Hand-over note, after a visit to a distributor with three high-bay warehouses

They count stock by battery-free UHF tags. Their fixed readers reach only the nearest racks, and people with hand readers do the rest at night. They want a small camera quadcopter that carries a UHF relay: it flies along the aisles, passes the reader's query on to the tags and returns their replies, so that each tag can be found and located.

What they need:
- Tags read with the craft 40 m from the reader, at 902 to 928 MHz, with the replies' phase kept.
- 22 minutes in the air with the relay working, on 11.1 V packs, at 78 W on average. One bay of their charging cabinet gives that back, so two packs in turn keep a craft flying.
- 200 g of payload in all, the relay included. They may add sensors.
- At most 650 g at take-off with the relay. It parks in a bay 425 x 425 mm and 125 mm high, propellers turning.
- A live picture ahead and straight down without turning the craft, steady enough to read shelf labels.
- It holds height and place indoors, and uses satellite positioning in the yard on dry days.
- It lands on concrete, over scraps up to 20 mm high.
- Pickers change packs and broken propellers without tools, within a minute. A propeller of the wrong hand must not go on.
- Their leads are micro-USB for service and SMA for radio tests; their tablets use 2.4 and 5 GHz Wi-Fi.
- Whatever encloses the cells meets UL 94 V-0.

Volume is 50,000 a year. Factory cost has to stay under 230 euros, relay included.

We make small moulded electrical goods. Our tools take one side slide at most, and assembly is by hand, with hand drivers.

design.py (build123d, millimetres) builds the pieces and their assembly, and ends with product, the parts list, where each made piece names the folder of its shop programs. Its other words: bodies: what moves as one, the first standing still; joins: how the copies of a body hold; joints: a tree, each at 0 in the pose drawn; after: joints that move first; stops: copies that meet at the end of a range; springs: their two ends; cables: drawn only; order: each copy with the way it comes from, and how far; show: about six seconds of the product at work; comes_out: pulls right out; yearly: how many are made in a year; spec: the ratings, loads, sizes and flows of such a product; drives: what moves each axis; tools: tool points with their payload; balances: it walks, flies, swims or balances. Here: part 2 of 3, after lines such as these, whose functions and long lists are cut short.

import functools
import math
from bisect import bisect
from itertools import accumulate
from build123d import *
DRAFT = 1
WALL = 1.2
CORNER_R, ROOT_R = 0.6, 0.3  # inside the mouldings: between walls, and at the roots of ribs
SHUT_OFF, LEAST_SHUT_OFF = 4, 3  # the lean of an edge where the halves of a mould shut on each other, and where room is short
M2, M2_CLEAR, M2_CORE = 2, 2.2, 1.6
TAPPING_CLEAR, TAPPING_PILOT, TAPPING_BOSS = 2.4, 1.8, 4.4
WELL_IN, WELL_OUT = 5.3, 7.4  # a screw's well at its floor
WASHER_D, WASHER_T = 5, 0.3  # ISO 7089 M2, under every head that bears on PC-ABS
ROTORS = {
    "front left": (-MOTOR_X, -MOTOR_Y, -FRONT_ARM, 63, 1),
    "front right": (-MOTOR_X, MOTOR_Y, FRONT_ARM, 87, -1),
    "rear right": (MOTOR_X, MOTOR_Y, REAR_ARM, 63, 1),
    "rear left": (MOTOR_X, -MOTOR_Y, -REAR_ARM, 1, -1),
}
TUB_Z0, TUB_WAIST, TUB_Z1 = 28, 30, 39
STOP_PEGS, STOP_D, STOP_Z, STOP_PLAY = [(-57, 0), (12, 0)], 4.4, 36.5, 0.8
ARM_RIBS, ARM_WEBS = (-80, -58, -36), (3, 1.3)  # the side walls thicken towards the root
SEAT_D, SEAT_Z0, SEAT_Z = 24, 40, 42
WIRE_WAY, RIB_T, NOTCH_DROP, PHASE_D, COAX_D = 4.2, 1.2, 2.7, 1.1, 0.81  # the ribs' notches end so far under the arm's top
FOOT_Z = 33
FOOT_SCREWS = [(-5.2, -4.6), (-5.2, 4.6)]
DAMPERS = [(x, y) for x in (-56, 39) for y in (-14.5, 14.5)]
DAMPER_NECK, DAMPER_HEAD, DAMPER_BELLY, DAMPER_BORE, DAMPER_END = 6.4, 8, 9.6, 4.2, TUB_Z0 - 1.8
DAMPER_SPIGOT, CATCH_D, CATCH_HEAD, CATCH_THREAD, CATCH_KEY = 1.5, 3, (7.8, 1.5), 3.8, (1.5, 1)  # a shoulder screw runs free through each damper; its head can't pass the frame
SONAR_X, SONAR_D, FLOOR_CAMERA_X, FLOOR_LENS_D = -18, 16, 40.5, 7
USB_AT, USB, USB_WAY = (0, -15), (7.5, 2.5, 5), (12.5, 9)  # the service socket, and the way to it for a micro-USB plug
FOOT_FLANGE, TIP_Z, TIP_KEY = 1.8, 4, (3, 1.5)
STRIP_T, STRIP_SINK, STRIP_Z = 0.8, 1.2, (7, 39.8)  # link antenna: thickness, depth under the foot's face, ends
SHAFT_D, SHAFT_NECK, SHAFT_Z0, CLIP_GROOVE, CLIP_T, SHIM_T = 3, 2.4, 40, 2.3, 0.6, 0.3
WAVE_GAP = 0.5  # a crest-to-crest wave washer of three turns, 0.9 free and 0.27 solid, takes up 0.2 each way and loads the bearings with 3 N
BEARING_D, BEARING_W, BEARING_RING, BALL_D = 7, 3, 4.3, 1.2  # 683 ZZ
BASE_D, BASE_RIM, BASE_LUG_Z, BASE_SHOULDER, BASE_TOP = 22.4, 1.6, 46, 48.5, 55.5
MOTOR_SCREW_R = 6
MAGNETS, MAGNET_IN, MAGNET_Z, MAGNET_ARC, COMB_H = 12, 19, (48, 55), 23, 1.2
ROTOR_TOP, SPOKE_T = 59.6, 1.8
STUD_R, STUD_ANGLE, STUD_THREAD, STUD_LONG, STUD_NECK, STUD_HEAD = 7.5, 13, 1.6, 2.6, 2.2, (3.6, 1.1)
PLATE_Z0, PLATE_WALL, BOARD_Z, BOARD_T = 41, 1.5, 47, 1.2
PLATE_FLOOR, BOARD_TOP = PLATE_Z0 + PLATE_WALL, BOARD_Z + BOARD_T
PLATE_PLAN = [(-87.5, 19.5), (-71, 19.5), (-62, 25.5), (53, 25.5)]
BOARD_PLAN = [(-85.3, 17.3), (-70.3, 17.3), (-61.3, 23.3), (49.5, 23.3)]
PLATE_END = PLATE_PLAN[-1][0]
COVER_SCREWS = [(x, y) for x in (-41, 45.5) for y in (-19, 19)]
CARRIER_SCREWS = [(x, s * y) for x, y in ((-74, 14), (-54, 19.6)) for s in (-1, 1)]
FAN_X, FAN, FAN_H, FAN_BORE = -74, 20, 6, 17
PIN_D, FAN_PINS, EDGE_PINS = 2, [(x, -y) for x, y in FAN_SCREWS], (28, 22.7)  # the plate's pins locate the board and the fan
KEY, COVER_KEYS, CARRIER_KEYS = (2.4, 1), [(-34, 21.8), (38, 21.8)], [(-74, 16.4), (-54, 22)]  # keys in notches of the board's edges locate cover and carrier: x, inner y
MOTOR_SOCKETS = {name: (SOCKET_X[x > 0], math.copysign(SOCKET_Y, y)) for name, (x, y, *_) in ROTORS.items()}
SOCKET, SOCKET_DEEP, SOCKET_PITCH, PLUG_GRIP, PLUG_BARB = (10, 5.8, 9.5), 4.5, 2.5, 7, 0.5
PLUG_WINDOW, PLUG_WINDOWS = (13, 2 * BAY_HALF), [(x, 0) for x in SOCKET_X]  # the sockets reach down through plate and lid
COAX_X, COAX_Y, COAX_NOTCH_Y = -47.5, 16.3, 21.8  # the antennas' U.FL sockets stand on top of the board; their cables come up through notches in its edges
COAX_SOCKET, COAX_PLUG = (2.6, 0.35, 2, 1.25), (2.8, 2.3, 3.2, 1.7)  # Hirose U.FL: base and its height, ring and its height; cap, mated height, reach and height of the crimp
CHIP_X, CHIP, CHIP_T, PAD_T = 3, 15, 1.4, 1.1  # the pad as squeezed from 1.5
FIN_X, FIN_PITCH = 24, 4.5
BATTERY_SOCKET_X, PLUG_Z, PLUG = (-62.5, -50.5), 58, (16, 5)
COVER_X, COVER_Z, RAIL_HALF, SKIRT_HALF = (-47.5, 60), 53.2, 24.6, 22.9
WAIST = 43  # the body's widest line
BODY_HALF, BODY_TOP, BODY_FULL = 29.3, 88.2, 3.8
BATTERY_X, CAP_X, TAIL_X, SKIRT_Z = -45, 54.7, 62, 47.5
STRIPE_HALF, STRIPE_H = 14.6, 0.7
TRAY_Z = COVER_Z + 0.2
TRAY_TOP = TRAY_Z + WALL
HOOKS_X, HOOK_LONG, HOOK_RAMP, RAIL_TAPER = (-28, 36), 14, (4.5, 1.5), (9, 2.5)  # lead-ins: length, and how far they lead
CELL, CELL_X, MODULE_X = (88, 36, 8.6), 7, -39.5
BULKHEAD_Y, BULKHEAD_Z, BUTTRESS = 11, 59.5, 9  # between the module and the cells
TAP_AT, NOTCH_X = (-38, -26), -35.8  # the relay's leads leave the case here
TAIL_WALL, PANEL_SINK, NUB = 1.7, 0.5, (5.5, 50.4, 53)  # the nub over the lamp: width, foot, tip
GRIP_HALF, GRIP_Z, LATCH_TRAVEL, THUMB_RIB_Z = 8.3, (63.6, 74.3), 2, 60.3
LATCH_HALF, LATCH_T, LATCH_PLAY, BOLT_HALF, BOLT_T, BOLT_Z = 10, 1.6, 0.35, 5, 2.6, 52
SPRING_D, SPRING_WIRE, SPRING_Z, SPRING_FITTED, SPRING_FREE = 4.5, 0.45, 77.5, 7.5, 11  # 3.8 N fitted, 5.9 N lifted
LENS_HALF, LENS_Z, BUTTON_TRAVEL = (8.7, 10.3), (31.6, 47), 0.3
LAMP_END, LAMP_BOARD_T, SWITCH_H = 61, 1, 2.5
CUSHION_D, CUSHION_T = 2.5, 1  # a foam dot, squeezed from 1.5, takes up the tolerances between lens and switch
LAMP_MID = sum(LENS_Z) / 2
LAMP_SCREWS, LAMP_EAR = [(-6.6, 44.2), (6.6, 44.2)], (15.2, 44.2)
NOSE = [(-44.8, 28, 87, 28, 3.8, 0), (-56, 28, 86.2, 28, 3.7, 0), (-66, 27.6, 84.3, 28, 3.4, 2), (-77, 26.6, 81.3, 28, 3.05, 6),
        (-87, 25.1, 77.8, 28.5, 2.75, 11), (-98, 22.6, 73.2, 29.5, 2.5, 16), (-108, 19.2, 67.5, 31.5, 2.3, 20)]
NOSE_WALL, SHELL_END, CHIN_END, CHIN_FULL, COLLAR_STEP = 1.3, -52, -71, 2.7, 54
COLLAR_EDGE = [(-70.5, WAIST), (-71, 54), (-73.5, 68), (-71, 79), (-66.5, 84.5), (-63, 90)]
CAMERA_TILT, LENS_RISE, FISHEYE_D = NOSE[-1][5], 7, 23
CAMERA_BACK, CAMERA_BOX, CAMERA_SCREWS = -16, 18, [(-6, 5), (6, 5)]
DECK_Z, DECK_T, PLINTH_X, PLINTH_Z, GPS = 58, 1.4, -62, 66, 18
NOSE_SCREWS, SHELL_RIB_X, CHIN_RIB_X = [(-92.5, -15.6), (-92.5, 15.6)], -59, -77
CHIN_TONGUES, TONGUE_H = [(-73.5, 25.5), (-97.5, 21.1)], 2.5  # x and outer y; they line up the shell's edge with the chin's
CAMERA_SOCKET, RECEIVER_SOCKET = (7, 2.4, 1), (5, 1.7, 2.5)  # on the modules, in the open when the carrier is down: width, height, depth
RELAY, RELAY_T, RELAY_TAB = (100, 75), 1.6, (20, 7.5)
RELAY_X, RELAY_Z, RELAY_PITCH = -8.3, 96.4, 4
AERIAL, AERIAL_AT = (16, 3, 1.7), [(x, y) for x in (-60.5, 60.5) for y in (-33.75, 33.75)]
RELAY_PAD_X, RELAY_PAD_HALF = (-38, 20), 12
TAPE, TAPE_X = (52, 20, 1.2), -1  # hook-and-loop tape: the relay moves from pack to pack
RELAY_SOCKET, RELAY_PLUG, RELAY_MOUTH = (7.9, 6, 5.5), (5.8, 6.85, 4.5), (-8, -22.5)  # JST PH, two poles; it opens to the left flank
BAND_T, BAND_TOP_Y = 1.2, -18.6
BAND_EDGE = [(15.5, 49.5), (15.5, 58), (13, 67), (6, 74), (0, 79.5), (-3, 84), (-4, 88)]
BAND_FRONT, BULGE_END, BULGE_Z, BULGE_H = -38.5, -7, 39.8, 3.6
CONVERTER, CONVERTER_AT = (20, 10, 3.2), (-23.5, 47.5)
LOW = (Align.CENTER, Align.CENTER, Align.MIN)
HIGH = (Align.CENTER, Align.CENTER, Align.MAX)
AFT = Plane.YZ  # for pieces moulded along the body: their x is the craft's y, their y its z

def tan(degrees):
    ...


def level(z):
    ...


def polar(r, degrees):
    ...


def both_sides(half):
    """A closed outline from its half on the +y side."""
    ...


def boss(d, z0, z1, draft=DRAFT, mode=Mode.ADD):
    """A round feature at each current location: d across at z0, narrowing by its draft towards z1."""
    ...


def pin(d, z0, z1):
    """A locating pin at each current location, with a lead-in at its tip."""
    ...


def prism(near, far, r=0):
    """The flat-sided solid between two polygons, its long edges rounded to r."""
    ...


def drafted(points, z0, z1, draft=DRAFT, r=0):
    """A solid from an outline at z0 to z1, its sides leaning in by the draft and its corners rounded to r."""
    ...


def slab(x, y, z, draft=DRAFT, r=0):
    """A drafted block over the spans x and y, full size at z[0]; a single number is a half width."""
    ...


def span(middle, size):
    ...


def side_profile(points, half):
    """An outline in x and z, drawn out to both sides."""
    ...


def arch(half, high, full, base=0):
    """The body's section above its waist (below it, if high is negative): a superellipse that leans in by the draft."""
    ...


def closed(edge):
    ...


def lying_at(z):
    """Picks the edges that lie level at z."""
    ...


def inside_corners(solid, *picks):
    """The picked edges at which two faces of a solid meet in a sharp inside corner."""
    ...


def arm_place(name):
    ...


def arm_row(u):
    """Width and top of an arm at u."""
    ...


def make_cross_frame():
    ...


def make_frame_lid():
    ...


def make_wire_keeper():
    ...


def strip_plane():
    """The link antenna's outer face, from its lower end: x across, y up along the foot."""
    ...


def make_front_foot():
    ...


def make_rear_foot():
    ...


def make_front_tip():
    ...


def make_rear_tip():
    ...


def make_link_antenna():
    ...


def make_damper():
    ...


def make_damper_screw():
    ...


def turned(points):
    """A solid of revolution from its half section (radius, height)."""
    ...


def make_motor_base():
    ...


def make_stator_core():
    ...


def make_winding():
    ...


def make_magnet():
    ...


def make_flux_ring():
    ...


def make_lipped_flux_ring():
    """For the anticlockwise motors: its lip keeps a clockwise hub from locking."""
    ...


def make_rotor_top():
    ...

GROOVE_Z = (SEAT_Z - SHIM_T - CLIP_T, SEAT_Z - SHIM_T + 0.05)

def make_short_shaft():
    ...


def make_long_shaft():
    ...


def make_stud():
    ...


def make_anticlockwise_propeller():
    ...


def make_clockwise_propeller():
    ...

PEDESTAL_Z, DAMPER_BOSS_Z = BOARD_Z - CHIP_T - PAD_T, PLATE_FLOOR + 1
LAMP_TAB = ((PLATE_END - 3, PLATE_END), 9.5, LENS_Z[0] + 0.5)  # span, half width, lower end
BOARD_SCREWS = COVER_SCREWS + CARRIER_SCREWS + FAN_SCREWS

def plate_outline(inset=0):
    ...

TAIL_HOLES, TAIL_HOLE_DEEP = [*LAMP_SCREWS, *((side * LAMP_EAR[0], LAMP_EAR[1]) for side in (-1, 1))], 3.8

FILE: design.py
def plate_casting():
    with BuildPart() as part:
        add(drafted(plate_outline(), PLATE_Z0, BOARD_Z, 2, 3))
        for side in (-1, 1):
            add(drafted([(x, side * y) for x, y in ((-4, 24.5), (1, 28.6), (16, 28.6), (21, 24.5))], PLATE_Z0, PLATE_FLOOR + 0.8, 5))  # knock guard
            for k in range(5):
                add(slab(span(FIN_X + k * FIN_PITCH, 1.8), tuple(sorted((side * 24.5, side * 27))), (PLATE_Z0, BOARD_Z - 0.3), 3))
        pocket = drafted(plate_outline(PLATE_WALL + 0.1), BOARD_Z, PLATE_FLOOR, 4, 1.5)
        add(pocket.fillet(0.6, pocket.faces().sort_by(Axis.Z)[0].edges()), mode=Mode.SUBTRACT)
        add(slab((LAMP_TAB[0][0], PLATE_END + 1), LAMP_TAB[1], (PLATE_Z0, LAMP_TAB[2]), 2))
        add(slab((PLATE_END - 2, PLATE_END + 1), LAMP_EAR[0] + 4, (PLATE_Z0, BOARD_Z), 2))
        split(bisect_by=AFT.offset(PLATE_END), keep=Keep.BOTTOM)  # flat seat for the tail lamp
        add(slab(span(CHIP_X, CHIP), CHIP / 2, (PLATE_FLOOR, PEDESTAL_Z), 5, 1.5))
        for y in (-15, 15):  # ribs that lead the fan's air aft
            add(slab((-30, USB_AT[0] - USB_WAY[0] / 2 - 2), span(y, 1.7), (PLATE_FLOOR, PLATE_FLOOR + 2.5), 5))
        with Locations(*BOARD_SCREWS):
            boss(5.4, PLATE_FLOOR, BOARD_Z, 3)
        with Locations(*FAN_PINS):
            boss(4, PLATE_FLOOR, BOARD_Z, 3)
            pin(PIN_D, BOARD_Z, BOARD_TOP + 1.5)
        with Locations(*both_sides([EDGE_PINS])):
            boss(4, PLATE_FLOOR, BOARD_Z, 3)
            pin(PIN_D, BOARD_Z, BOARD_TOP - 0.1)
        with Locations(*DAMPERS):
            boss(DAMPER_BORE + 0.3, PLATE_Z0, PLATE_Z0 - DAMPER_SPIGOT, 5)
            boss(5, PLATE_FLOOR, DAMPER_BOSS_Z, 5)
        with Locations(*STOP_PEGS):
            add(turned([(0, PLATE_Z0), (STOP_D / 2 + 0.7, PLATE_Z0), (STOP_D / 2 + 0.06, PLATE_Z0 - 0.6), (STOP_D / 2 - 0.07, STOP_Z + 0.5), (STOP_D / 2 - 0.6, STOP_Z), (0, STOP_Z)]))
        with BuildSketch(level(PLATE_Z0)):
            with Locations((SONAR_X, 0)):
                Circle(SONAR_D / 2 + 1.5)
            with Locations((FLOOR_CAMERA_X, 0)):
                RectangleRounded(11, 11, 1.5)
            with Locations(*PLUG_WINDOWS):
                RectangleRounded(*PLUG_WINDOW, 2)
            with Locations(USB_AT):
                RectangleRounded(*USB_WAY, 2)
        extrude(amount=PLATE_WALL, taper=-3, mode=Mode.SUBTRACT)
    return part.part


def make_cooling_plate():
    with BuildPart() as part:
        add(plate_casting())
        with Locations(*((x, y, BOARD_Z) for x, y in BOARD_SCREWS)):
            Hole(M2 / 2, BOARD_Z - PLATE_Z0)
        with Locations(*((x, y, DAMPER_BOSS_Z) for x, y in DAMPERS)):
            Hole(M2 / 2, DAMPER_BOSS_Z - PLATE_Z0 + DAMPER_SPIGOT)
        with Locations(AFT.offset(PLATE_END)), Locations(*TAIL_HOLES):
            Hole(M2 / 2, TAIL_HOLE_DEEP)
    return part.part


def make_main_board():
    with BuildPart() as part:
        with BuildSketch():
            Polygon(*both_sides(BOARD_PLAN), align=None)
            with Locations((FAN_X, 0)):
                Circle(FAN_BORE / 2, mode=Mode.SUBTRACT)
            with Locations(*BOARD_SCREWS, *FAN_PINS):
                Circle(M2_CLEAR / 2, mode=Mode.SUBTRACT)
            with Locations(*both_sides([(x, y + 1.9) for x, y in (*COVER_KEYS, *CARRIER_KEYS, (COAX_X, COAX_NOTCH_Y), (EDGE_PINS[0], EDGE_PINS[1] - PIN_D / 2))])):
                RectangleRounded(KEY[0] + 0.2, 4, 0.5, mode=Mode.SUBTRACT)
        extrude(amount=BOARD_T)
    return part.part


def keys(places):
    """Keys that reach down into the board's notches."""
    return [slab(span(x, KEY[0]), span(y + math.copysign(KEY[1] / 2, y), KEY[1]), (BOARD_TOP, BOARD_Z + 0.2), 5, 0.35) for x, y in both_sides(places)]


def wells(places, floor, top):
    """The outsides of screw wells from floor to top."""
    with Locations(*places):
        boss(WELL_OUT, floor, top, -DRAFT)


def well_holes(places, floor, top, clear=M2_CLEAR):
    way = math.copysign(1, top - floor)
    with Locations(*places):
        boss(WELL_IN, floor + way * WALL, top, -DRAFT, Mode.SUBTRACT)
        boss(clear, floor, floor + way * WALL, 0, Mode.SUBTRACT)


LATCH_X = CAP_X + 0.15
RAIL_Z = COVER_Z - WALL


def make_board_cover():
    with BuildPart() as part:
        plan = [(COVER_X[0], RAIL_HALF), (COVER_X[1] - RAIL_TAPER[0], RAIL_HALF), (COVER_X[1], RAIL_HALF - RAIL_TAPER[1])]
        add(drafted(both_sides(plan), RAIL_Z, COVER_Z, DRAFT, 2))
        for side in (-1, 1):
            add(slab((COVER_X[0] + 2, BOARD_PLAN[-1][0]), tuple(sorted((side * SKIRT_HALF, side * (SKIRT_HALF - WALL)))), (RAIL_Z, BOARD_TOP)))
            add(slab((COVER_X[0] + 0.3, BATTERY_X), span(side * 16, 14), (COVER_Z, COVER_Z + 2), 0))  # the battery's stops
            add(slab((BOARD_PLAN[-1][0] + 1, COVER_X[1] - 0.2), span(side * 8, WALL), (RAIL_Z, RAIL_Z - 1.8)))  # stiffen the latch's keeper
        wells(COVER_SCREWS, BOARD_TOP, RAIL_Z + 0.5)
        fillet(inside_corners(part.part, lying_at(RAIL_Z), lambda e: e.length > 2), ROOT_R)  # no more, or the battery's hooks would rub
        add(keys(COVER_KEYS))
        well_holes(COVER_SCREWS, BOARD_TOP, COVER_Z)
        with BuildSketch(level(RAIL_Z)):
            with Locations((LATCH_X + BOLT_T / 2, 0)):
                Rectangle(BOLT_T + 0.9, 2 * BOLT_HALF + 0.8)  # the bolt drops in here
        extrude(amount=WALL, mode=Mode.SUBTRACT)
    return part.part


def camera_plane():
    """The nose's mouth: the origin on the lens axis, z forward and down along it, y up."""
    ahead = Vector(-math.cos(math.radians(CAMERA_TILT)), 0, -math.sin(math.radians(CAMERA_TILT)))
    mouth = Plane((NOSE[-1][0], 0, WAIST), (0, -1, 0), ahead)
    return mouth.shift_origin(mouth.origin + mouth.y_dir * LENS_RISE)


MOUNT_T, MOUNT_HALF, MOUNT_SPAN, MOUNT_FILLET, DECK_TOP = 2, 11.4, (-8, 9), 1, DECK_Z + DECK_T
DECK_PLAN = [(-96.3, 18), (-60, 23.9), (-49.5, 23.9)]
DECK_GAP, CHEEK_T, CHEEK_HEEL, CHEEK_TOP = (-100, -77), 1.7, -84.5, 68.5


def on_mount(y, depth):
    """x and z of a point of the camera's wall: y up from the lens axis, depth behind its face."""
    at = camera_plane().from_local_coords((0, y, CAMERA_BACK - depth))
    return at.X, at.Z


def cradle_room():
    """Behind the camera's wall and between its cheeks, with a fillet where they meet."""
    ends = [on_mount(y, MOUNT_T) for y in (MOUNT_SPAN[0] - 2, MOUNT_SPAN[1] + 7)]
    return prism(*([(u, v, z) for u, v in both_sides([(w, MOUNT_HALF - CHEEK_T + (z - DECK_Z) * tan(DRAFT)) for w in (x, PLINTH_X)])] for x, z in ends), MOUNT_FILLET)


def cradle():
    """The leaning wall that the camera is screwed to, in one with two cheeks that brace its whole height against deck and plinth."""
    (low, high), aft = MOUNT_SPAN, PLINTH_X - GPS / 2 + 1
    with BuildPart() as part:
        add([slab((DECK_GAP[0], PLINTH_X), MOUNT_HALF, (DECK_Z, z)) for z in (CHEEK_TOP + 1, WAIST)])
        add(side_profile([on_mount(low, MOUNT_T), on_mount(low, 0), on_mount(high, 0), on_mount(high, MOUNT_T), (CHEEK_HEEL - 2, CHEEK_TOP), (CHEEK_HEEL + 2, CHEEK_TOP), (aft, PLINTH_Z - 0.9), (aft, DECK_Z), (CHEEK_HEEL, DECK_Z)],
                         MOUNT_HALF + 1), mode=Mode.INTERSECT)
        add(cradle_room(), mode=Mode.SUBTRACT)
    return part.part


def plinth(inset=0):
    """The receiver's platform; with an inset, the tunnel under it for the battery's socket."""
    return slab((PLINTH_X - GPS / 2 - 3 + inset, DECK_PLAN[-1][0] - 0.3 + 4 * inset), GPS / 2 + 3 - inset, (DECK_Z - inset, PLINTH_Z - inset), 3, 3 - inset)


def make_camera_carrier():
    with BuildPart() as part:
        add(drafted(both_sides(DECK_PLAN), DECK_Z, DECK_TOP, DRAFT, 1.5))
        add(slab(DECK_GAP, MOUNT_HALF - DECK_T / 2, (DECK_Z - 1, DECK_TOP + 1), 0), mode=Mode.SUBTRACT)
        add(cradle())
        add(plinth())
        add(plinth(DECK_T), mode=Mode.SUBTRACT)
        fillet(inside_corners(part.part, lying_at(PLINTH_Z - DECK_T)), CORNER_R)
        fillet(inside_corners(part.part, lying_at(DECK_TOP)), CORNER_R)
        for side in (-1, 1):  # struts that stand on the plate's rim
            add(slab(span(PLATE_PLAN[0][0] + 0.9, 1.5), span(side * 14.5, 4.4), (DECK_Z + 0.5, BOARD_Z)))
        wells(CARRIER_SCREWS, BOARD_TOP, DECK_Z + 0.5)
        fillet(inside_corners(part.part, lying_at(DECK_Z), lambda e: e.length > 2), ROOT_R)
        add(keys(CARRIER_KEYS))
        well_holes(CARRIER_SCREWS, BOARD_TOP, CHEEK_TOP)
        with Locations(*((x, y, DECK_TOP) for x, y in NOSE_SCREWS)):
            Hole(TAPPING_CLEAR / 2, DECK_T)
        with BuildSketch(camera_plane().offset(CAMERA_BACK)):  # the camera's screws lie in open notches
            with Locations(*CAMERA_SCREWS):
                Circle(M2_CLEAR / 2)
                Polygon((-M2_CLEAR / 2, 0), (M2_CLEAR / 2, 0), (M2_CLEAR / 2 + 0.2, 5), (-M2_CLEAR / 2 - 0.2, 5), align=None)
        extrude(amount=-MOUNT_T, mode=Mode.SUBTRACT)
    return part.part


# ---------------------------------------------------------------- nose

def row_plane(x, lean):
    return Plane((x, 0, WAIST), (0, 1, 0), (math.cos(math.radians(lean)), 0, math.sin(math.radians(lean))))


@functools.cache
def nose(side, inset=0, past=0):
    """The nose above (1) or below (-1) its waist, inset from its skin; past carries it beyond the waist and both ends."""
    wires = []
    for k, (x, half, top, bottom, full, lean) in enumerate(NOSE):
        a, b = NOSE[max(k - 1, 0)], NOSE[min(k + 1, len(NOSE) - 1)]
        steep = math.hypot(1, (b[1] - a[1]) / (b[0] - a[0]))
        high = ((top if side > 0 else bottom) - WAIST) / math.cos(math.radians(lean)) - side * inset
        plane = row_plane(x, lean).offset(past / 10 * ((k == 0) - (k == len(NOSE) - 1)))
        wires.append(plane * closed(arch(half - inset * steep, high, full if side > 0 else CHIN_FULL, -side * past)))
    return Solid.make_loft(wires)


def behind_shell():
    return side_profile([(SHELL_END + 1, WAIST - 2), (SHELL_END - 1, 95), (-30, 95), (-30, WAIST - 2)], 40)


def behind_chin():
    return side_profile([(CHIN_END + 0.3, WAIST + 2), (CHIN_END - 0.3, TUB_Z0 - 2), (-30, TUB_Z0 - 2), (-30, WAIST + 2)], 40)


def make_nose_shell():
    with BuildPart() as part:
        add(nose(1))
        add(nose(1, NOSE_WALL, 1), mode=Mode.SUBTRACT)
        add(behind_shell(), mode=Mode.SUBTRACT)
        with BuildPart():  # screw bosses
            with Locations(*NOSE_SCREWS):
                boss(TAPPING_BOSS, DECK_TOP, BODY_TOP, -DRAFT)
            for side in (-1, 1):  # ribs that stand on the carrier's deck
                add(slab(span(SHELL_RIB_X, 1), span(side * 26, 10), (DECK_TOP, BODY_TOP), -0.5))
            add(nose(1, NOSE_WALL / 2, 1), mode=Mode.INTERSECT)
        with Locations(*NOSE_SCREWS):
            boss(TAPPING_PILOT + 0.1, DECK_TOP, DECK_TOP + 7.5, 0.5, Mode.SUBTRACT)
    return part.part


def chin_vents():
    return [slab(span(x, 2.4), 7, (TUB_Z0 - 1, WAIST - 10), 3) for x in (-86, -81.5, -77)]


def make_chin():
    with BuildPart() as part:
        add(nose(-1))
        add(nose(-1, NOSE_WALL, 1), mode=Mode.SUBTRACT)
        add(behind_chin(), mode=Mode.SUBTRACT)
        with BuildPart():  # screw wells
            wells(NOSE_SCREWS, DECK_Z, TUB_Z0 - 1)
            add(nose(-1, NOSE_WALL / 2, 1).fuse(slab((-100, -85), 22, (WAIST, DECK_TOP), 0)), mode=Mode.INTERSECT)
        with BuildPart():  # ribs that bear under the plate
            for side in (-1, 1):
                add(slab(span(CHIN_RIB_X, 1), span(side * 21, 16), (PLATE_Z0, TUB_Z0 - 1), -0.5))
            add(nose(-1, NOSE_WALL / 2, 1), mode=Mode.INTERSECT)
        with BuildPart():  # ribs that carry the tongues
            for x, y in both_sides(CHIN_TONGUES):
                add(slab(span(x, 1), span(y + math.copysign(1, y), 6.4), (WAIST, TUB_Z0 - 1), -0.5))
            add(nose(-1, NOSE_WALL / 2, 1), mode=Mode.INTERSECT)
        for x, y in both_sides(CHIN_TONGUES):
            foot, tip = ([(x + u * half, y - math.copysign(v, y), z) for u, v in ((-1, 2.2 - lean), (1, 2.2 - lean), (1, lead), (-1, lead))]
                         for half, lean, lead, z in ((0.5, 0, 0, WAIST), (0.45, 0.1, 0.7, WAIST + TONGUE_H)))
            add(prism(foot, tip))
        well_holes(NOSE_SCREWS, DECK_Z, TUB_Z0, TAPPING_CLEAR)
        add(chin_vents(), mode=Mode.SUBTRACT)  # the fan's intake
    return part.part


def ahead_of_collar():
    edge = [Vector(x, -40, z) for x, z in COLLAR_EDGE]
    low = edge[0] + Vector(0, 0, -3)
    corners = [edge[-1], Vector(edge[-1].X + 1, -40, 95), Vector(-130, -40, 95), Vector(-130, -40, low.Z), low, edge[0], edge[1]]
    outline = Wire([Edge.make_spline(edge[1:3], [(-0.2, 0, 1), (0, 0, 1)]), Edge.make_spline(edge[2:], [(0, 0, 1), (0.5, 0, 1)]), *(Edge.make_line(a, b) for a, b in zip(corners, corners[1:]))])
    return Solid.extrude(Face(outline), (0, 80, 0))


def behind_collar():
    """The collar's rear edge leans aft, as the battery's front does."""
    return side_profile([(BATTERY_X - 0.5, WAIST - 2), (BATTERY_X + 0.2, 105), (-20, 105), (-20, WAIST - 2)], 50)


def make_collar():
    with BuildPart() as part:
        add(nose(1, -NOSE_WALL - 0.05))
        add(nose(1, -NOSE_WALL - 0.45) & slab((-80, -40), 35, (WAIST, COLLAR_STEP), 0))  # the skirt stands a little proud
        add(nose(1, -0.05, 1), mode=Mode.SUBTRACT)
        add([ahead_of_collar(), behind_collar()], mode=Mode.SUBTRACT)
    return part.part


def mouth(inset, z):
    """The nose's mouth, inset, about the lens axis."""
    x, half, top, bottom, full, lean = NOSE[-1]
    up, down = ((h - WAIST) / math.cos(math.radians(lean)) for h in (top, bottom))
    return Wire([arch(half - inset, up - inset, full), arch(half - inset, down + inset, CHIN_FULL)]).moved(Location((0, -LENS_RISE, z)))


def make_bezel():
    with BuildPart() as part:
        add(Solid.make_loft([mouth(inset, z) for inset, z in ((0, 0), (0.35, 1.3), (1.7, 2.4), (4, 3.2))]))
        add(Solid.make_loft([mouth(NOSE_WALL + 0.2, 0), mouth(NOSE_WALL + 0.6, -1.5)], ruled=True))  # spigot
        add(Solid.make_loft([mouth(NOSE_WALL + 1.7, -1.6), mouth(NOSE_WALL + 2.2, 1.5)], ruled=True), mode=Mode.SUBTRACT)
        with Locations(level(3.2)):
            Hole(FISHEYE_D / 2 + 0.5, 3)
        boss(FISHEYE_D + 2, 1.5, 2.1, 45, Mode.SUBTRACT)  # leads over the lens
    return part.part


# ---------------------------------------------------------------- battery

def hull(x0, x1, inset=0, raised=0):
    """The battery's section from the waist up, drawn out along x."""
    outline = closed(arch(BODY_HALF - inset, BODY_TOP + raised - WAIST - inset, BODY_FULL))
    return Solid.extrude(Face(row_plane(x0, 0) * outline), (x1 - x0, 0, 0))


def battery_room(inset=WALL):
    """Inside the shell, between its end walls, of which the rear one thickens upward by its draft."""
    ends = slab((BATTERY_X + inset - 0.1, CAP_X - inset + 0.1), 40, (WAIST, BODY_TOP), 0.6)
    room = (hull(BATTERY_X - 1, CAP_X + 1, inset) & ends).solid()
    return room.fillet(CORNER_R, room.edges() - room.faces().sort_by(Axis.Z)[0].edges())


def shell_length():
    """Above the skirt's edge and behind the drafted front face."""
    return slab((BATTERY_X, CAP_X + 2), 40, (SKIRT_Z, BODY_TOP + 2), 0.6)


def tongues():
    """Two lips on the shell's rear face that locate the tail cap for welding."""
    ring = cap_hull(CAP_X - 0.2, CAP_X + 1, WALL + 0.1, 3).cut(cap_hull(CAP_X - 1, CAP_X + 2, WALL + 1, -3))
    return [(ring & slab(span(side * 23, 18), (TRAY_TOP + 1, BODY_TOP), (CAP_X - 1, CAP_X + 2), 2)).moved(AFT.location) for side in (-1, 1)]


def lead_notch():
    """The relay's leads pass the skirt here, under the band and well ahead of the plate's fins."""
    return slab(span(NOTCH_X, 3.4), (-BODY_HALF - 2, -BODY_HALF + WALL + 1), (SKIRT_Z - 1, SKIRT_Z + 3.2), 3)


def plug_way():
    """The plug passes the front wall here."""
    return slab((BATTERY_X - 1, BATTERY_X + 3), PLUG[0] / 2 + 1.1, (SKIRT_Z, PLUG_Z + PLUG[1] / 2 + 0.1), SHUT_OFF)


def make_battery_shell():
    with BuildPart() as part:
        add(hull(BATTERY_X, CAP_X))
        add(hull(BATTERY_X, CAP_X, raised=STRIPE_H) & slab((-50, 60), STRIPE_HALF + 0.3, (BODY_TOP - 5, BODY_TOP + 2), 5))
        add(shell_length(), mode=Mode.INTERSECT)
        add(hull(BATTERY_X - 2, CAP_X + 2, WALL) & slab((-60, 70), 40, (WAIST, TRAY_TOP), 0), mode=Mode.SUBTRACT)  # the end walls stand on the tray
        add(battery_room(), mode=Mode.SUBTRACT)
        add(plug_way(), mode=Mode.SUBTRACT)
        with BuildPart():  # a buttressed bulkhead takes a blow on the plug, and keeps the module off the cells
            for side in (-1, 1):
                add(slab(span(MODULE_X + 0.85, 1.2), span(side * (BULKHEAD_Y + 10), 20), (BULKHEAD_Z, BODY_TOP), -0.5))
                add(slab((MODULE_X + 0.75, MODULE_X + BUTTRESS), span(side * (CELL[1] / 2 + 1.3), 1.2), (BULKHEAD_Z, BODY_TOP), -0.5))
            add(hull(BATTERY_X, CAP_X, WALL / 2), mode=Mode.INTERSECT)
        fillet(inside_corners(part.part, lambda e: BATTERY_X + 3 < e.center().X < MODULE_X + BUTTRESS + 1 and e.length > 3), ROOT_R)
        add(tongues())
        add(lead_notch(), mode=Mode.SUBTRACT)
    return part.part


TRAY_HALF, HOOK_Z = BODY_HALF - WALL - 0.3, RAIL_Z - 0.2


def under_hook(x, z):
    """All that lies under z at a hook, which dips at its front to catch the rail."""
    (long, dip), front = HOOK_RAMP, x - HOOK_LONG / 2
    return side_profile([(front - long, z - 2 * dip), (front + long, z), (x + HOOK_LONG, z), (x + HOOK_LONG, WAIST), (front - long, WAIST)], BODY_HALF)


def hook_windows(top=TRAY_TOP + 1):
    return [slab(span(x, HOOK_LONG + 1.2), tuple(sorted((side * (SKIRT_HALF - 0.3), side * (RAIL_HALF + 0.5)))), (top, HOOK_Z - 2), SHUT_OFF).cut(under_hook(x, HOOK_Z)) for x in HOOKS_X for side in (-1, 1)]

def make_battery_tray():
    with BuildPart() as part:
        add(slab((BATTERY_X, CAP_X), TRAY_HALF, (TRAY_Z, TRAY_TOP)))
        for x, side in ((x, side) for x in HOOKS_X for side in (-1, 1)):  # hooks that run on the cover's rails
            add(slab(span(x, HOOK_LONG), tuple(sorted((side * (SKIRT_HALF + 0.25), side * (RAIL_HALF + 1.6)))), (TRAY_Z, HOOK_Z - 3)).cut(under_hook(x, HOOK_Z - WALL)))
        fillet(inside_corners(part.part, lying_at(TRAY_Z), lambda e: abs(e.center().Y) > RAIL_HALF + 1), CORNER_R)
        add(hook_windows(), mode=Mode.SUBTRACT)
        fillet(inside_corners(part.part, lambda e: e.center().Z < HOOK_Z + 0.1), ROOT_R)  # no more, or the rails would rub
        for side in (-1, 1):  # fences for the cells
            add(slab(span(CELL_X, 60), span(side * (CELL[1] / 2 + 0.9), WALL), (TRAY_TOP, TRAY_TOP + 3.5)))
            add(slab(span(BATTERY_X + 1.85, WALL), span(side * 15.75, 13.5), (TRAY_TOP, TRAY_TOP + 3.5)))  # kerbs locate the shell and back the stops
            add(slab((BATTERY_X + 1.5, CELL_X - 20), span(side * 21.2, WALL), (TRAY_TOP, TRAY_TOP + 3.4)))
        add(slab(span(MODULE_X + 0.7, WALL), 21.2, (TRAY_TOP, TRAY_TOP + 2.8)))  # backs the module's lower edge
        fillet(inside_corners(part.part, lambda e: e.center().Z > TRAY_TOP - 0.1 and e.center().X > BATTERY_X + 2 and e.length > 2), ROOT_R)  # the shell's wall stands square ahead of the kerbs
        with Locations((*TAP_AT, TRAY_TOP)):
            Box(5, 4, WALL, align=HIGH, mode=Mode.SUBTRACT)
    return part.part


def cap_hull(x0, x1, inset, lean, raised=0):
    """The tail cap's section from x0 to x1 in its own axes, narrowing aft."""
    shrink = (x1 - x0) * tan(lean)
    return Solid.make_loft([closed(arch(BODY_HALF - inset - d, BODY_TOP + raised - WAIST - inset - d, BODY_FULL, d - 3 * bool(inset))).moved(Location((0, WAIST, x)))
                            for x, d in ((x0, 0), (x1, shrink))], ruled=True)


TAIL_IN = TAIL_X - TAIL_WALL


def latch_guide(side):
    """A rib with a rounded root on both sides."""
    x, y = side * (LATCH_HALF + 0.75), (TRAY_TOP, BODY_TOP - 0.7)
    rib = slab(span(x, WALL), y, (TAIL_IN + 0.1, CAP_X + 0.2), 0.5).fuse(slab(span(x, 2 * WALL), (y[0] - 1, y[1] + 0.1), (TAIL_IN, TAIL_IN + 0.2), 0))
    return rib.fillet(ROOT_R, inside_corners(rib, lambda e: e.length > 2))


def make_tail_cap():
    with BuildPart() as part:
        add(cap_hull(CAP_X, TAIL_X, 0, DRAFT))
        add(cap_hull(CAP_X, TAIL_X, 0, DRAFT, STRIPE_H) & slab(STRIPE_HALF, (BODY_TOP - 5, BODY_TOP + 2), (CAP_X, TAIL_X)))
        add(cap_hull(CAP_X - 1, TAIL_IN, WALL, DRAFT), mode=Mode.SUBTRACT)
        fillet(inside_corners(part.part, lying_at(TAIL_IN)), CORNER_R)
        add(slab(STRIPE_HALF + 0.4, (WAIST - 1, BODY_TOP - 4), (TAIL_X, TAIL_X - PANEL_SINK), 10), mode=Mode.SUBTRACT)  # sunk middle panel
        add(slab(GRIP_HALF, span(THUMB_RIB_Z, 1.1), (TAIL_X - PANEL_SINK, TAIL_X), 15))  # rib under the latch
        add(drafted([(-NUB[0] / 2, NUB[1]), (NUB[0] / 2, NUB[1]), (0, NUB[2])], TAIL_X - PANEL_SINK, TAIL_X, 15))
        for side in (-1, 1):  # the latch's guides
            add(latch_guide(side))
        add(slab(SPRING_D / 2 + 1, (SPRING_Z + SPRING_FITTED, BODY_TOP - 0.7), (TAIL_IN + 0.1, CAP_X + 0.2), 0.5))  # the spring's seat
        with BuildSketch(level(TAIL_IN)):
            with Locations((0, GRIP_Z[0])):
                RectangleRounded(2 * GRIP_HALF + 0.5, GRIP_Z[1] - GRIP_Z[0] + LATCH_TRAVEL, 0.6, align=(Align.CENTER, Align.MIN))
            with Locations((0, LENS_Z[1] + 2.6)):
                RectangleRounded(2 * LENS_HALF[1] + 5.4, 12, 1.5, align=(Align.CENTER, Align.MAX))  # clears the lamp
        extrude(amount=TAIL_WALL, mode=Mode.SUBTRACT)
    return part.part


CRADLE_X, CRADLE_TOP = SPRING_D / 2 + 0.85, SPRING_Z + 3.5


def make_latch():
    """Its x is across the craft, its y up and its z aft."""
    back, top = LATCH_X + LATCH_T, SPRING_Z
    with BuildPart() as part:
        add(slab(LATCH_HALF, (TRAY_TOP, top), (LATCH_X, back), DRAFT, 1))
        add(slab(GRIP_HALF, GRIP_Z, (back, TAIL_X - PANEL_SINK), 0.5, 1))
        add(slab(GRIP_HALF - 1.3, (GRIP_Z[0] + 1.3, GRIP_Z[1] - 1.3), (TAIL_X - PANEL_SINK, back), 3, 0.8), mode=Mode.SUBTRACT)  # finger pocket
        for side in (-1, 1):  # runners, and the spring's cradle
            add(slab(span(side * (LATCH_HALF - 0.7), WALL), (TRAY_TOP + 1, GRIP_Z[0] - 1.5), (back, TAIL_IN - LATCH_PLAY)))
            add(slab(span(side * CRADLE_X, WALL), (top - 1, CRADLE_TOP), (LATCH_X, TAIL_IN - LATCH_PLAY), 0.5))
        add(slab(LATCH_HALF - 0.2, (top - WALL, top), (LATCH_X, TAIL_IN - LATCH_PLAY), 0.5))
        with BuildSketch(Plane.YZ):  # bolt with its lead-in
            Polygon((TRAY_TOP + 1, LATCH_X), (COVER_Z + 0.4, LATCH_X), (BOLT_Z, LATCH_X + BOLT_T - 0.6), (BOLT_Z, LATCH_X + BOLT_T), (TRAY_TOP + 1, LATCH_X + BOLT_T), align=None)
        extrude(amount=BOLT_HALF, both=True)
    return part.part


def make_latch_spring():
    with BuildPart() as part:
        Cylinder(SPRING_D / 2, SPRING_FITTED, align=LOW)
        Hole(SPRING_D / 2 - SPRING_WIRE)
    return part.part


# ---------------------------------------------------------------- tail lamp; x is across the craft, y up, z aft

def lens_outline(more=0):
    (low, high), (z0, z1) = LENS_HALF, LENS_Z
    return [(-low - more, z0 - more), (low + more, z0 - more), (high + more, z1 + more), (-high - more, z1 + more)]


LAMP_LIP = LAMP_END - WALL
SWITCH_TOP = PLATE_END + LAMP_BOARD_T + SWITCH_H


def make_lamp_housing():
    with BuildPart() as part:
        add(drafted(lens_outline(2.3), PLATE_END, LAMP_END, DRAFT, 3))
        add(slab(LAMP_EAR[0] + 2.8, span(LAMP_EAR[1], 5.6), (PLATE_END, PLATE_END + WALL), DRAFT, 2.5))  # ears
        add(drafted(lens_outline(1.1), PLATE_END, LAMP_LIP, DRAFT, 1.8), mode=Mode.SUBTRACT)
        add(drafted(lens_outline(0.2), LAMP_LIP, LAMP_END, 0, 1.4), mode=Mode.SUBTRACT)
        add(slab(2.8, (LENS_Z[1], LENS_Z[1] + 4), (PLATE_END, PLATE_END + 3)), mode=Mode.SUBTRACT)  # for the flat cable
        with Locations(*((side * LAMP_EAR[0], LAMP_EAR[1], PLATE_END + WALL) for side in (-1, 1))):
            Hole(M2_CLEAR / 2, WALL)
    return part.part


LENS_FLANGE = LAMP_LIP - 1.1
LENS_FLANGE_TOP = LENS_Z[1] + 0.35  # the flange is narrow here, which keeps the gate's stub 0.6 off the housing


def make_tail_lens():
    with BuildPart() as part:
        add(drafted([(x, min(y, LENS_FLANGE_TOP)) for x, y in lens_outline(0.75)], LENS_FLANGE, LAMP_LIP, DRAFT, 1.6))
        add(drafted(lens_outline(), LAMP_LIP, TAIL_X, DRAFT, 1.3))
        fillet(part.faces().sort_by(Axis.Z)[-1].edges(), 0.5)
        add(drafted(lens_outline(-1.3), LENS_FLANGE, TAIL_X - 1.4, 2, 0.6), mode=Mode.SUBTRACT)
        with Locations((0, LAMP_MID)):
            boss(CUSHION_D + 0.1, TAIL_X - 1.4, SWITCH_TOP + CUSHION_T)  # presses the switch
    return part.part


def make_tail_board():
    with BuildPart() as part:
        with BuildSketch():
            Polygon(*lens_outline(0.3), align=None)
            with Locations(*LAMP_SCREWS):
                Circle(M2_CLEAR / 2, mode=Mode.SUBTRACT)
        extrude(amount=LAMP_BOARD_T)
    return part.part


# ---------------------------------------------------------------- relay

RELAY_PLACE = Location((RELAY_X, 0, RELAY_Z), (0, -RELAY_PITCH, 0))


def relay_outline():
    x, y = RELAY[0] / 2, RELAY[1] / 2
    half = [(-x, y - RELAY_TAB[1]), (-x - RELAY_TAB[0], y - RELAY_TAB[1]), (-x - RELAY_TAB[0], y)]
    return both_sides(half + [(-u, v) for u, v in half[::-1]])


def make_relay_board():
    with BuildPart() as part:
        with BuildSketch() as plan:
            Polygon(*relay_outline(), align=None)
            fillet(plan.vertices(), 1)
        extrude(amount=RELAY_T)
    return part.part


def make_relay_pad():
    with BuildPart() as part:
        add(slab(RELAY_PAD_X, RELAY_PAD_HALF, (BODY_TOP - 1, RELAY_Z + 4), 2, 3))
        add(hull(BATTERY_X, CAP_X, raised=STRIPE_H), mode=Mode.SUBTRACT)
        split(bisect_by=Plane(RELAY_PLACE).offset(-2 * TAPE[2]), keep=Keep.BOTTOM)
    return part.part


def flank(z):
    """A point on the battery's left flank at height z, and the way square out of it."""
    def at(h):
        rise = max(h - WAIST, 0) / (BODY_TOP - WAIST)
        return Vector(0, -(BODY_HALF - (h - WAIST) * tan(1.2)) * (1 - rise ** BODY_FULL) ** (1 / BODY_FULL), h)
    return at(z), Vector(1, 0, 0).cross(at(z + 0.01) - at(z - 0.01)).normalized()


def ramp(value, start, end):
    t = min(max((value - start) / (end - start), 0), 1)
    return t * t * (3 - 2 * t)


def crease_x(z):
    """The relay's lead runs under a crease of the band."""
    return -16 - 16 * ramp(z, 48, 100)


def band_lift(x, z):
    """How far the band's inside stands off the flank: over the converter, and over its lead."""
    bulge = ramp(x, BAND_FRONT - 3, BAND_FRONT + 4.5) * ramp(x, BULGE_END + 2, BULGE_END - 6) * ramp(z, BULGE_Z - 3, BULGE_Z + 3) * ramp(z, 65, 51)
    crease = ramp(abs(x - crease_x(z)), 7, 0) * ramp(z, 50, 62)
    return 0.05 + BULGE_H * bulge + 1.1 * crease


def band_body(out):
    """A solid whose skin lies out from the band's inside."""
    wires, heights = [], [*range(38, 78, 2), 78, 79.7, 81.3, 82.7, 83.9, 84.9, 85.7, 86.4, 86.9, 87.3]
    for x in range(-40, 19, 2):
        points = []
        for z in heights:
            slope = math.hypot(1, band_lift(x + 0.5, z) - band_lift(x - 0.5, z), band_lift(x, z + 0.5) - band_lift(x, z - 0.5))
            at, outward_way = flank(z)
            points.append(at + Vector(x, 0, 0) + outward_way * (band_lift(x, z) + out * slope))
        corners = [points[-1], Vector(x, -8, points[-1].Z), Vector(x, -8, points[0].Z), points[0]]
        wires.append(Wire([Edge.make_spline(points, parameters=list(range(len(points)))), *(Edge.make_line(a, b) for a, b in zip(corners, corners[1:]))]))
    return Solid.make_loft(wires)


def band_outline():
    edge = [Vector(x, -40, z) for x, z in BAND_EDGE]
    corners = [edge[-1], *(Vector(x, -40, z) for x, z in ((-4, 92), (BAND_FRONT, 92), (BAND_FRONT, BULGE_Z + 2), (BAND_FRONT + 2, BULGE_Z), (BULGE_END - 3, BULGE_Z), (BULGE_END, BULGE_Z + 3), (BULGE_END, BAND_EDGE[0][1]))), edge[0]]
    return Solid.extrude(Face(Wire([Edge.make_spline(edge), *(Edge.make_line(a, b) for a, b in zip(corners, corners[1:]))])), (0, 40 + BAND_TOP_Y, 0))


def make_white_band():
    with BuildPart() as part:
        add(band_body(BAND_T))
        add(band_outline(), mode=Mode.INTERSECT)
        add(band_body(0), mode=Mode.SUBTRACT)
    return part.part


# ---------------------------------------------------------------- bought parts

CAMERA_MOUTH = Location((0, -CAMERA_BOX / 2, CAMERA_BACK + 3), (90, 0, 0))
RECEIVER_MOUTH = Plane((-GPS / 2 - 1, 0, 1.25), (0, 1, 0), (-1, 0, 0)).location


def make_cap_screw(length):
    """ISO 4762 M2"""
    with BuildPart() as part:
        Cylinder(1.9, 2, align=LOW)
        chamfer(part.edges().sort_by(Axis.Z)[-1], 0.15)
        Cylinder(M2 / 2, length, align=HIGH)
        with BuildSketch(level(2)):
            RegularPolygon(0.75, 6, major_radius=False)
        extrude(amount=-1.1, mode=Mode.SUBTRACT)
    return part.part


def make_tapping_screw(length):
    """Pan head, 2.2"""
    with BuildPart() as part:
        add(turned([(0, -length), (0.2, -length), (1.1, 1.76 - length), (1.1, 0), (2.1, 0), (2.1, 1.05), (1.4, 1.83), (0, 1.83)]))
        with BuildSketch(level(1.83)):
            Rectangle(2.2, 0.5)
            Rectangle(0.5, 2.2)
        extrude(amount=-1, mode=Mode.SUBTRACT)
    return part.part


def make_ring(outer, inner, high):
    with BuildPart() as part:
        Cylinder(outer / 2, high, align=LOW)
        Hole(inner / 2)
    return part.part


def ball_row(play=0):
    return Solid.make_torus((BEARING_D + SHAFT_D) / 4, BALL_D / 2 + play, level(BEARING_W / 2))


def make_inner_ring():
    with BuildPart() as part:
        add(make_ring(BEARING_RING, SHAFT_D, BEARING_W))
        add(ball_row(0.03), mode=Mode.SUBTRACT)
    return part.part


def make_outer_ring():
    with BuildPart() as part:
        add(make_ring(BEARING_D, BEARING_RING + 0.2, BEARING_W))
        add(ball_row())
    return part.part


def make_clip():
    """DIN 6799, 2.3"""
    with BuildPart() as part:
        with BuildSketch():
            Circle(3)
            Circle(CLIP_GROOVE / 2, mode=Mode.SUBTRACT)
            Polygon((0, -0.97), (1, -0.97), (3.2, -1.6), (3.2, 1.6), (1, 0.97), (0, 0.97), align=None, mode=Mode.SUBTRACT)
        extrude(amount=CLIP_T)
    return part.part


def make_block(long, wide, high, r=0.3):
    with BuildPart() as part:
        with BuildSketch():
            RectangleRounded(long, wide, r)
        extrude(amount=high)
    return part.part


def make_cell():
    with BuildPart() as part:
        Box(*CELL, align=LOW)
        fillet(part.edges().filter_by(Axis.X), 2)
    return part.part


def make_fan():
    with BuildPart() as part:
        with BuildSketch():
            RectangleRounded(FAN, FAN, 2)
            Circle(FAN / 2 - 0.7, mode=Mode.SUBTRACT)
            with GridLocations(16, 16, 2, 2):
                Circle(M2_CLEAR / 2, mode=Mode.SUBTRACT)
        extrude(amount=FAN_H)
        Cylinder(4.8, FAN_H - 0.5, align=LOW)
        with PolarLocations(6.8, 3, 45):
            Box(5.6, 1.2, 0.8, align=LOW)
        with Locations((0, 0, 3.3)), PolarLocations(6.5, 7):
            Box(4.4, 4.4, 0.4, rotation=(40, 0, 0))
    return part.part


def make_camera():
    with BuildPart() as part:
        add(slab(CAMERA_BOX / 2, CAMERA_BOX / 2, (CAMERA_BACK, CAMERA_BACK + 6), 0, 2))
        r = FISHEYE_D / 2
        add(turned([(0, CAMERA_BACK + 6), (7, CAMERA_BACK + 6), (7, -5), (9.5, -3), (9.5, -1), (r, 0), (r, 4), (r - 0.8, 4.8), (9.55, 4.8), (9.55, 3), (0, 3)]))
        with Locations(*((x, y, CAMERA_BACK) for x, y in CAMERA_SCREWS)):
            Cylinder(M2 / 2, 5, align=LOW, mode=Mode.SUBTRACT)
        with Locations(CAMERA_MOUTH):
            Box(*CAMERA_SOCKET, align=HIGH, mode=Mode.SUBTRACT)
    return part.part


def make_lead_plug(socket, grip):
    """From the mouth of its socket: a tongue that its contacts hold, and a wider grip."""
    with BuildPart() as part:
        Box(socket[0] + 0.04, socket[1] + 0.04, socket[2], align=HIGH)
        Box(socket[0] + 1.6, socket[1] + 0.4, grip, align=LOW)
    return part.part


def make_fisheye():
    with BuildPart() as part:
        with BuildSketch(Plane.XZ):
            with BuildLine():
                Polyline((0, 8), (0, 3), (9.5, 3), (9.5, 4.8))
                RadiusArc((9.5, 4.8), (0, 8), -15.7)
            make_face()
        revolve(axis=Axis.Z)
    return part.part


def make_receiver():
    with BuildPart() as part:
        Box(GPS + 2, GPS + 2, 2.5, align=LOW)
        with Locations((0, 0, 2.5)):
            Box(GPS, GPS, 4, align=LOW)
        with Locations(RECEIVER_MOUTH):
            Box(*RECEIVER_SOCKET, align=HIGH, mode=Mode.SUBTRACT)
    return part.part


def make_sonar():
    with BuildPart() as part:
        add(turned([(0, 0), (SONAR_D / 2, 0), (SONAR_D / 2, 12), (SONAR_D / 2 - 1, 12), (SONAR_D / 2 - 1, 11), (0, 11)]))
    return part.part


def make_floor_camera():
    with BuildPart() as part:
        Box(8.5, 8.5, 6, align=LOW)
        Cylinder(FLOOR_LENS_D / 2, 11, align=LOW)
        with Locations((0, 0, 11)):
            Hole(2, 0.6)
    return part.part


def make_motor_socket():
    with BuildPart() as part:
        Box(*SOCKET, align=LOW)
        with Locations((0, 0.3, SOCKET[2])):
            Box(SOCKET[0] - 1.6, SOCKET[1] - 2, SOCKET_DEEP, align=HIGH, mode=Mode.SUBTRACT)
            with Locations((0, 2, 0)):
                Box(2.2, 2, SOCKET_DEEP, align=HIGH, mode=Mode.SUBTRACT)  # keyway
        with BuildSketch(Plane.YZ):  # the latch's lug
            Polygon((-SOCKET[1] / 2, SOCKET[2] - 2), (-SOCKET[1] / 2, SOCKET[2]), (-SOCKET[1] / 2 - PLUG_BARB - 0.1, SOCKET[2] - 1.5), (-SOCKET[1] / 2 - PLUG_BARB - 0.1, SOCKET[2] - 2), align=None)
        extrude(amount=1.5, both=True)
    return part.part


def make_motor_plug():
    with BuildPart() as part:
        with Locations((0, 0.3, SOCKET[2] - SOCKET_DEEP)):
            Box(SOCKET[0] - 1.7, SOCKET[1] - 2.1, SOCKET_DEEP + PLUG_GRIP, align=LOW)
            with Locations((0, 2, 0)):
                Box(2, 1.2, SOCKET_DEEP, align=LOW)  # key
        chamfer(part.faces().sort_by(Axis.Z)[0].edges(), 0.3)
        hook, catch, end = -SOCKET[1] / 2 - 0.1, SOCKET[2] - 2.05, SOCKET[2] + PLUG_GRIP
        inner = hook - PLUG_BARB - 0.1
        with BuildSketch(Plane.YZ):  # the latch rocks on a web: a squeeze on its tail lifts the barb
            Polygon((inner - 0.8, catch - 1.3), (inner, catch - 1.3), (hook, catch - 0.3), (hook, catch), (inner, catch), (inner, end - 4.4), (0, end - 4.4),
                    (0, end - 3.6), (inner, end - 3.6), (inner, end), (inner - 0.8, end), align=None)
        extrude(amount=1.5, both=True)
    return part.part


def make_antenna_socket():
    base, base_high, ring, high = COAX_SOCKET
    with BuildPart() as part:
        Box(base, base, base_high, align=LOW)
        Cylinder(ring / 2, high, align=LOW)
    return part.part


def make_antenna_plug():
    (_, base_high, ring, ring_high), (cap, high, reach, crimp_z) = COAX_SOCKET, COAX_PLUG
    with BuildPart() as part:
        boss(cap, base_high, high, 0)
        with Locations((0, 0, crimp_z)):
            Box(reach, 1.2, 2 * (high - crimp_z), align=(Align.MIN, Align.CENTER, Align.CENTER))  # crimp
        boss(ring - 0.04, base_high, ring_high, 0, Mode.SUBTRACT)
    return part.part


def make_relay_socket():
    with BuildPart() as part:
        Box(*RELAY_SOCKET, align=(Align.CENTER, Align.MIN, Align.MAX))
        with Locations((0, 0, -RELAY_SOCKET[2] / 2)):
            Box(RELAY_PLUG[0] - 0.04, 2 * (RELAY_PLUG[1] - 2.5), RELAY_PLUG[2] - 0.04, mode=Mode.SUBTRACT)
    return part.part


def make_relay_plug():
    with BuildPart() as part:
        with Locations((0, -2.5, -RELAY_SOCKET[2] / 2)):
            Box(*RELAY_PLUG, align=(Align.CENTER, Align.MIN, Align.CENTER))
            Box(RELAY_PLUG[0] + 1, 1, RELAY_PLUG[2], align=(Align.CENTER, Align.MIN, Align.CENTER))  # grip
    return part.part


def make_usb_socket():
    """Micro-USB B, upright: a mouth of 6.9 x 1.85 round its tongue"""
    with BuildPart() as part:
        Box(*USB, align=LOW)
        with BuildSketch(level(USB[2])):
            Polygon((-3.45, 0.925), (-3.45, -0.175), (-2.7, -0.925), (2.7, -0.925), (3.45, -0.175), (3.45, 0.925), align=None)
            with Locations((0, 0.35)):
                Rectangle(5, 0.6, mode=Mode.SUBTRACT)
        extrude(amount=-3.5, mode=Mode.SUBTRACT)
    return part.part


def make_battery_socket():
    with BuildPart() as part:
        add(slab(BATTERY_SOCKET_X, PLUG[0] / 2 + 1.4, (BOARD_TOP, PLUG_Z + PLUG[1] / 2 + 1.1), 0))
        add(slab((BATTERY_SOCKET_X[0] + 4, BATTERY_SOCKET_X[1]), PLUG[0] / 2 + 0.5, span(PLUG_Z, PLUG[1] + 0.8), 0), mode=Mode.SUBTRACT)
    return part.part


def make_protection_module():
    """An upright board behind the battery's front wall, with the plug on its face."""
    with BuildPart() as part:
        add(slab((BATTERY_X + 2.5, MODULE_X), 20, (TRAY_TOP, TRAY_TOP + 22), 0))
        chamfer(part.faces().sort_by(Axis.Z)[0].edges(), 0.4)  # leads in between the tray's kerbs
        add(slab((BATTERY_SOCKET_X[0] + 4.3, BATTERY_X + 2.5), PLUG[0] / 2, span(PLUG_Z, PLUG[1]), 0))
        chamfer(part.faces().sort_by(Axis.X)[0].edges(), 0.6)
    return part.part


def make_sma_jack():
    """SMA, 1/4-36 UNS, on four legs at 5.08"""
    with BuildPart() as part:
        with GridLocations(5.08, 5.08, 2, 2):
            Box(0.9, 0.9, 0.6, align=LOW)
        with Locations((0, 0, 0.6)):
            Box(6.35, 6.35, 1.4, align=LOW)
        add(turned([(0, 2), (2.7, 2), (2.7, 3.6), (3.175, 4), (3.175, 8.4), (2.7, 8.8), (2.7, 9.8), (2.3, 9.8), (2.3, 7.9), (0.6, 7.9), (0.6, 6), (0, 6)]))
    return part.part


def make_header():
    """Four ways at 2.54"""
    with BuildPart() as part:
        Box(10.6, 2.5, 8.5, align=LOW)
        with Locations((0, 0, 8.5)), GridLocations(2.54, 0, 4, 1):
            Box(1, 1, 6, align=HIGH, mode=Mode.SUBTRACT)
    return part.part


def make_switch_body():
    with BuildPart() as part:
        Box(5.2, 5.2, 1.6, align=LOW)
        with Locations((0, 0, 1.6)):
            Hole(1.3, 0.5 + BUTTON_TRAVEL)
    return part.part


def make_cushion():
    with BuildPart() as part:
        Cylinder(CUSHION_D / 2, CUSHION_T, align=LOW)
    return part.part


def make_switch_plunger():
    with BuildPart() as part:
        boss(2.5, 1.1, SWITCH_H, 0)
    return part.part


# ---------------------------------------------------------------- places

def rotor_place(name, turn=0):
    """A rotor's axes, x along its first blade; turn counts in its running sense."""
    x, y, heading, blade_angle, sense = ROTORS[name]
    return Location((x, y, 0), (0, 0, blade_angle + sense * turn))


def up(z, x=0, y=0):
    return Location((x, y, z))


def down(z, x=0, y=0):
    return Location((x, y, z), (180, 0, 0))


def spin(degrees):
    return Location((0, 0, 0), (0, 0, degrees))


HOME = Location()
ARMS = [arm_place(name) for name in ROTORS]
FRONT, REAR = ARMS[:2], ARMS[2:]
SPIDERS = [rotor_place(name, STUD_ANGLE) for name in ROTORS]
KEEPERS = [at * up(arm_row(u)[1] - NOTCH_DROP - PHASE_D, u) for at in ARMS for u in ARM_RIBS]
SOCKETS = [down(BOARD_Z, x, y) * spin(math.copysign(90, -x)) for x, y in MOTOR_SOCKETS.values()]
COAX_SOCKETS = [up(BOARD_TOP, COAX_X, side * COAX_Y) * spin(side * 90) for side in (-1, 1)]
BEARING_Z = (SEAT_Z, BASE_TOP - BEARING_W)
CAMERA, TAIL = camera_plane().location, AFT.location
RELAY_TOP = RELAY_PLACE * up(RELAY_T)
SPRING_X = (CAP_X + TAIL_IN) / 2
CONVERTER_PLACE = Location((CONVERTER_AT[0], -BODY_HALF, CONVERTER_AT[1]), (90, 0, 0))

if __name__ == "__main__":
    front_foot, rear_foot, front_tip, rear_tip, link_antenna = make_front_foot(), make_rear_foot(), make_front_tip(), make_rear_tip(), make_link_antenna()
    base, core, winding, magnet, ring, lipped_ring, top = make_motor_base(), make_stator_core(), make_winding(), make_magnet(), make_flux_ring(), make_lipped_flux_ring(), make_rotor_top()
    short_shaft, long_shaft, stud, clip, shim = make_short_shaft(), make_long_shaft(), make_stud(), make_clip(), make_ring(BEARING_RING - 0.1, SHAFT_D + 0.05, SHIM_T)
    outer_ring, inner_ring = make_outer_ring(), make_inner_ring()
    anticlockwise, clockwise, damper = make_anticlockwise_propeller(), make_clockwise_propeller(), make_damper()
    screw_4, screw_6, screw_12, foot_screw, nose_screw = make_cap_screw(4), make_cap_screw(6), make_cap_screw(12), make_tapping_screw(8), make_tapping_screw(9.5)
    screw_5, washer, wave_washer = make_cap_screw(5), make_ring(WASHER_D, M2_CLEAR, WASHER_T), make_ring(BEARING_RING, SHAFT_D + 0.1, WAVE_GAP)
    antenna_socket, antenna_plug = make_antenna_socket(), make_antenna_plug()
    keeper, damper_screw, tape = make_wire_keeper(), make_damper_screw(), make_block(*TAPE, 2)
    socket, plug, cell, jack, header, aerial = make_motor_socket(), make_motor_plug(), make_cell(), make_sma_jack(), make_header(), make_block(*AERIAL)
    assembly = Compound(children=[
        HOME * make_cross_frame(),  # Cross frame-1
        HOME * make_frame_lid(),  # Frame lid-1
        *[at * keeper for at in KEEPERS],  # Wire keeper
        *[at * front_foot for at in FRONT],  # Front foot
        *[at * rear_foot for at in REAR],  # Rear foot
        *[at * front_tip for at in FRONT],  # Front tip
        *[at * rear_tip for at in REAR],  # Rear tip
        *[at * strip_plane().location * up(-STRIP_T) * link_antenna for at in FRONT],  # Link antenna
        *[at * down(FOOT_Z - FOOT_FLANGE, *p) * foot_screw for at in ARMS for p in FOOT_SCREWS],  # Foot screw
        *[at * base for at in ARMS],  # Motor base
        *[at * down(SEAT_Z0, *polar(MOTOR_SCREW_R, 60 + 120 * k)) * screw_6 for at in ARMS for k in range(3)],  # Motor screw
        *[at * core for at in ARMS],  # Stator core
        *[at * winding for at in ARMS],  # Winding
        *[at * up(z) * outer_ring for at in ARMS for z in BEARING_Z],  # Bearing outer ring
        *[at * up(z) * inner_ring for at in ARMS for z in BEARING_Z],  # Bearing inner ring
        *[at * top for at in SPIDERS],  # Rotor top
        *[at * lipped_ring for at in SPIDERS[0::2]],  # Lipped flux ring
        *[at * ring for at in SPIDERS[1::2]],  # Flux ring
        *[at * spin(360 / MAGNETS * k) * magnet for at in SPIDERS for k in range(MAGNETS)],  # Magnet
        *[at * short_shaft for at in SPIDERS[0::2]],  # Short shaft
        *[at * long_shaft for at in SPIDERS[1::2]],  # Long shaft
        *[at * up(SEAT_Z - SHIM_T) * shim for at in SPIDERS],  # Shim
        *[at * up(BASE_TOP) * wave_washer for at in SPIDERS],  # Wave washer
        *[at * up(GROOVE_Z[0]) * clip for at in SPIDERS],  # Clip
        *[at * up(ROTOR_TOP, *polar(STUD_R, 120 * k)) * stud for at in SPIDERS for k in range(3)],  # Stud
        rotor_place("front left") * anticlockwise,  # Front left propeller-1
        rotor_place("front right") * clockwise,  # Front right propeller-1
        rotor_place("rear right") * anticlockwise,  # Rear right propeller-1
        rotor_place("rear left") * clockwise,  # Rear left propeller-1
        *[up(0, *p) * damper for p in DAMPERS],  # Damper
        *[down(DAMPER_END, *p) * damper_screw for p in DAMPERS],  # Damper screw
        HOME * make_cooling_plate(),  # Cooling plate-1
        up(PEDESTAL_Z, CHIP_X) * make_block(CHIP - 1, CHIP - 1, PAD_T),  # Thermal pad-1
        up(BOARD_Z) * make_main_board(),  # Main board-1
        down(BOARD_Z, CHIP_X) * make_block(CHIP, CHIP, CHIP_T),  # Processor-1
        down(BOARD_Z, SONAR_X) * make_sonar(),  # Sonar-1
        down(BOARD_Z, FLOOR_CAMERA_X) * make_floor_camera(),  # Floor camera-1
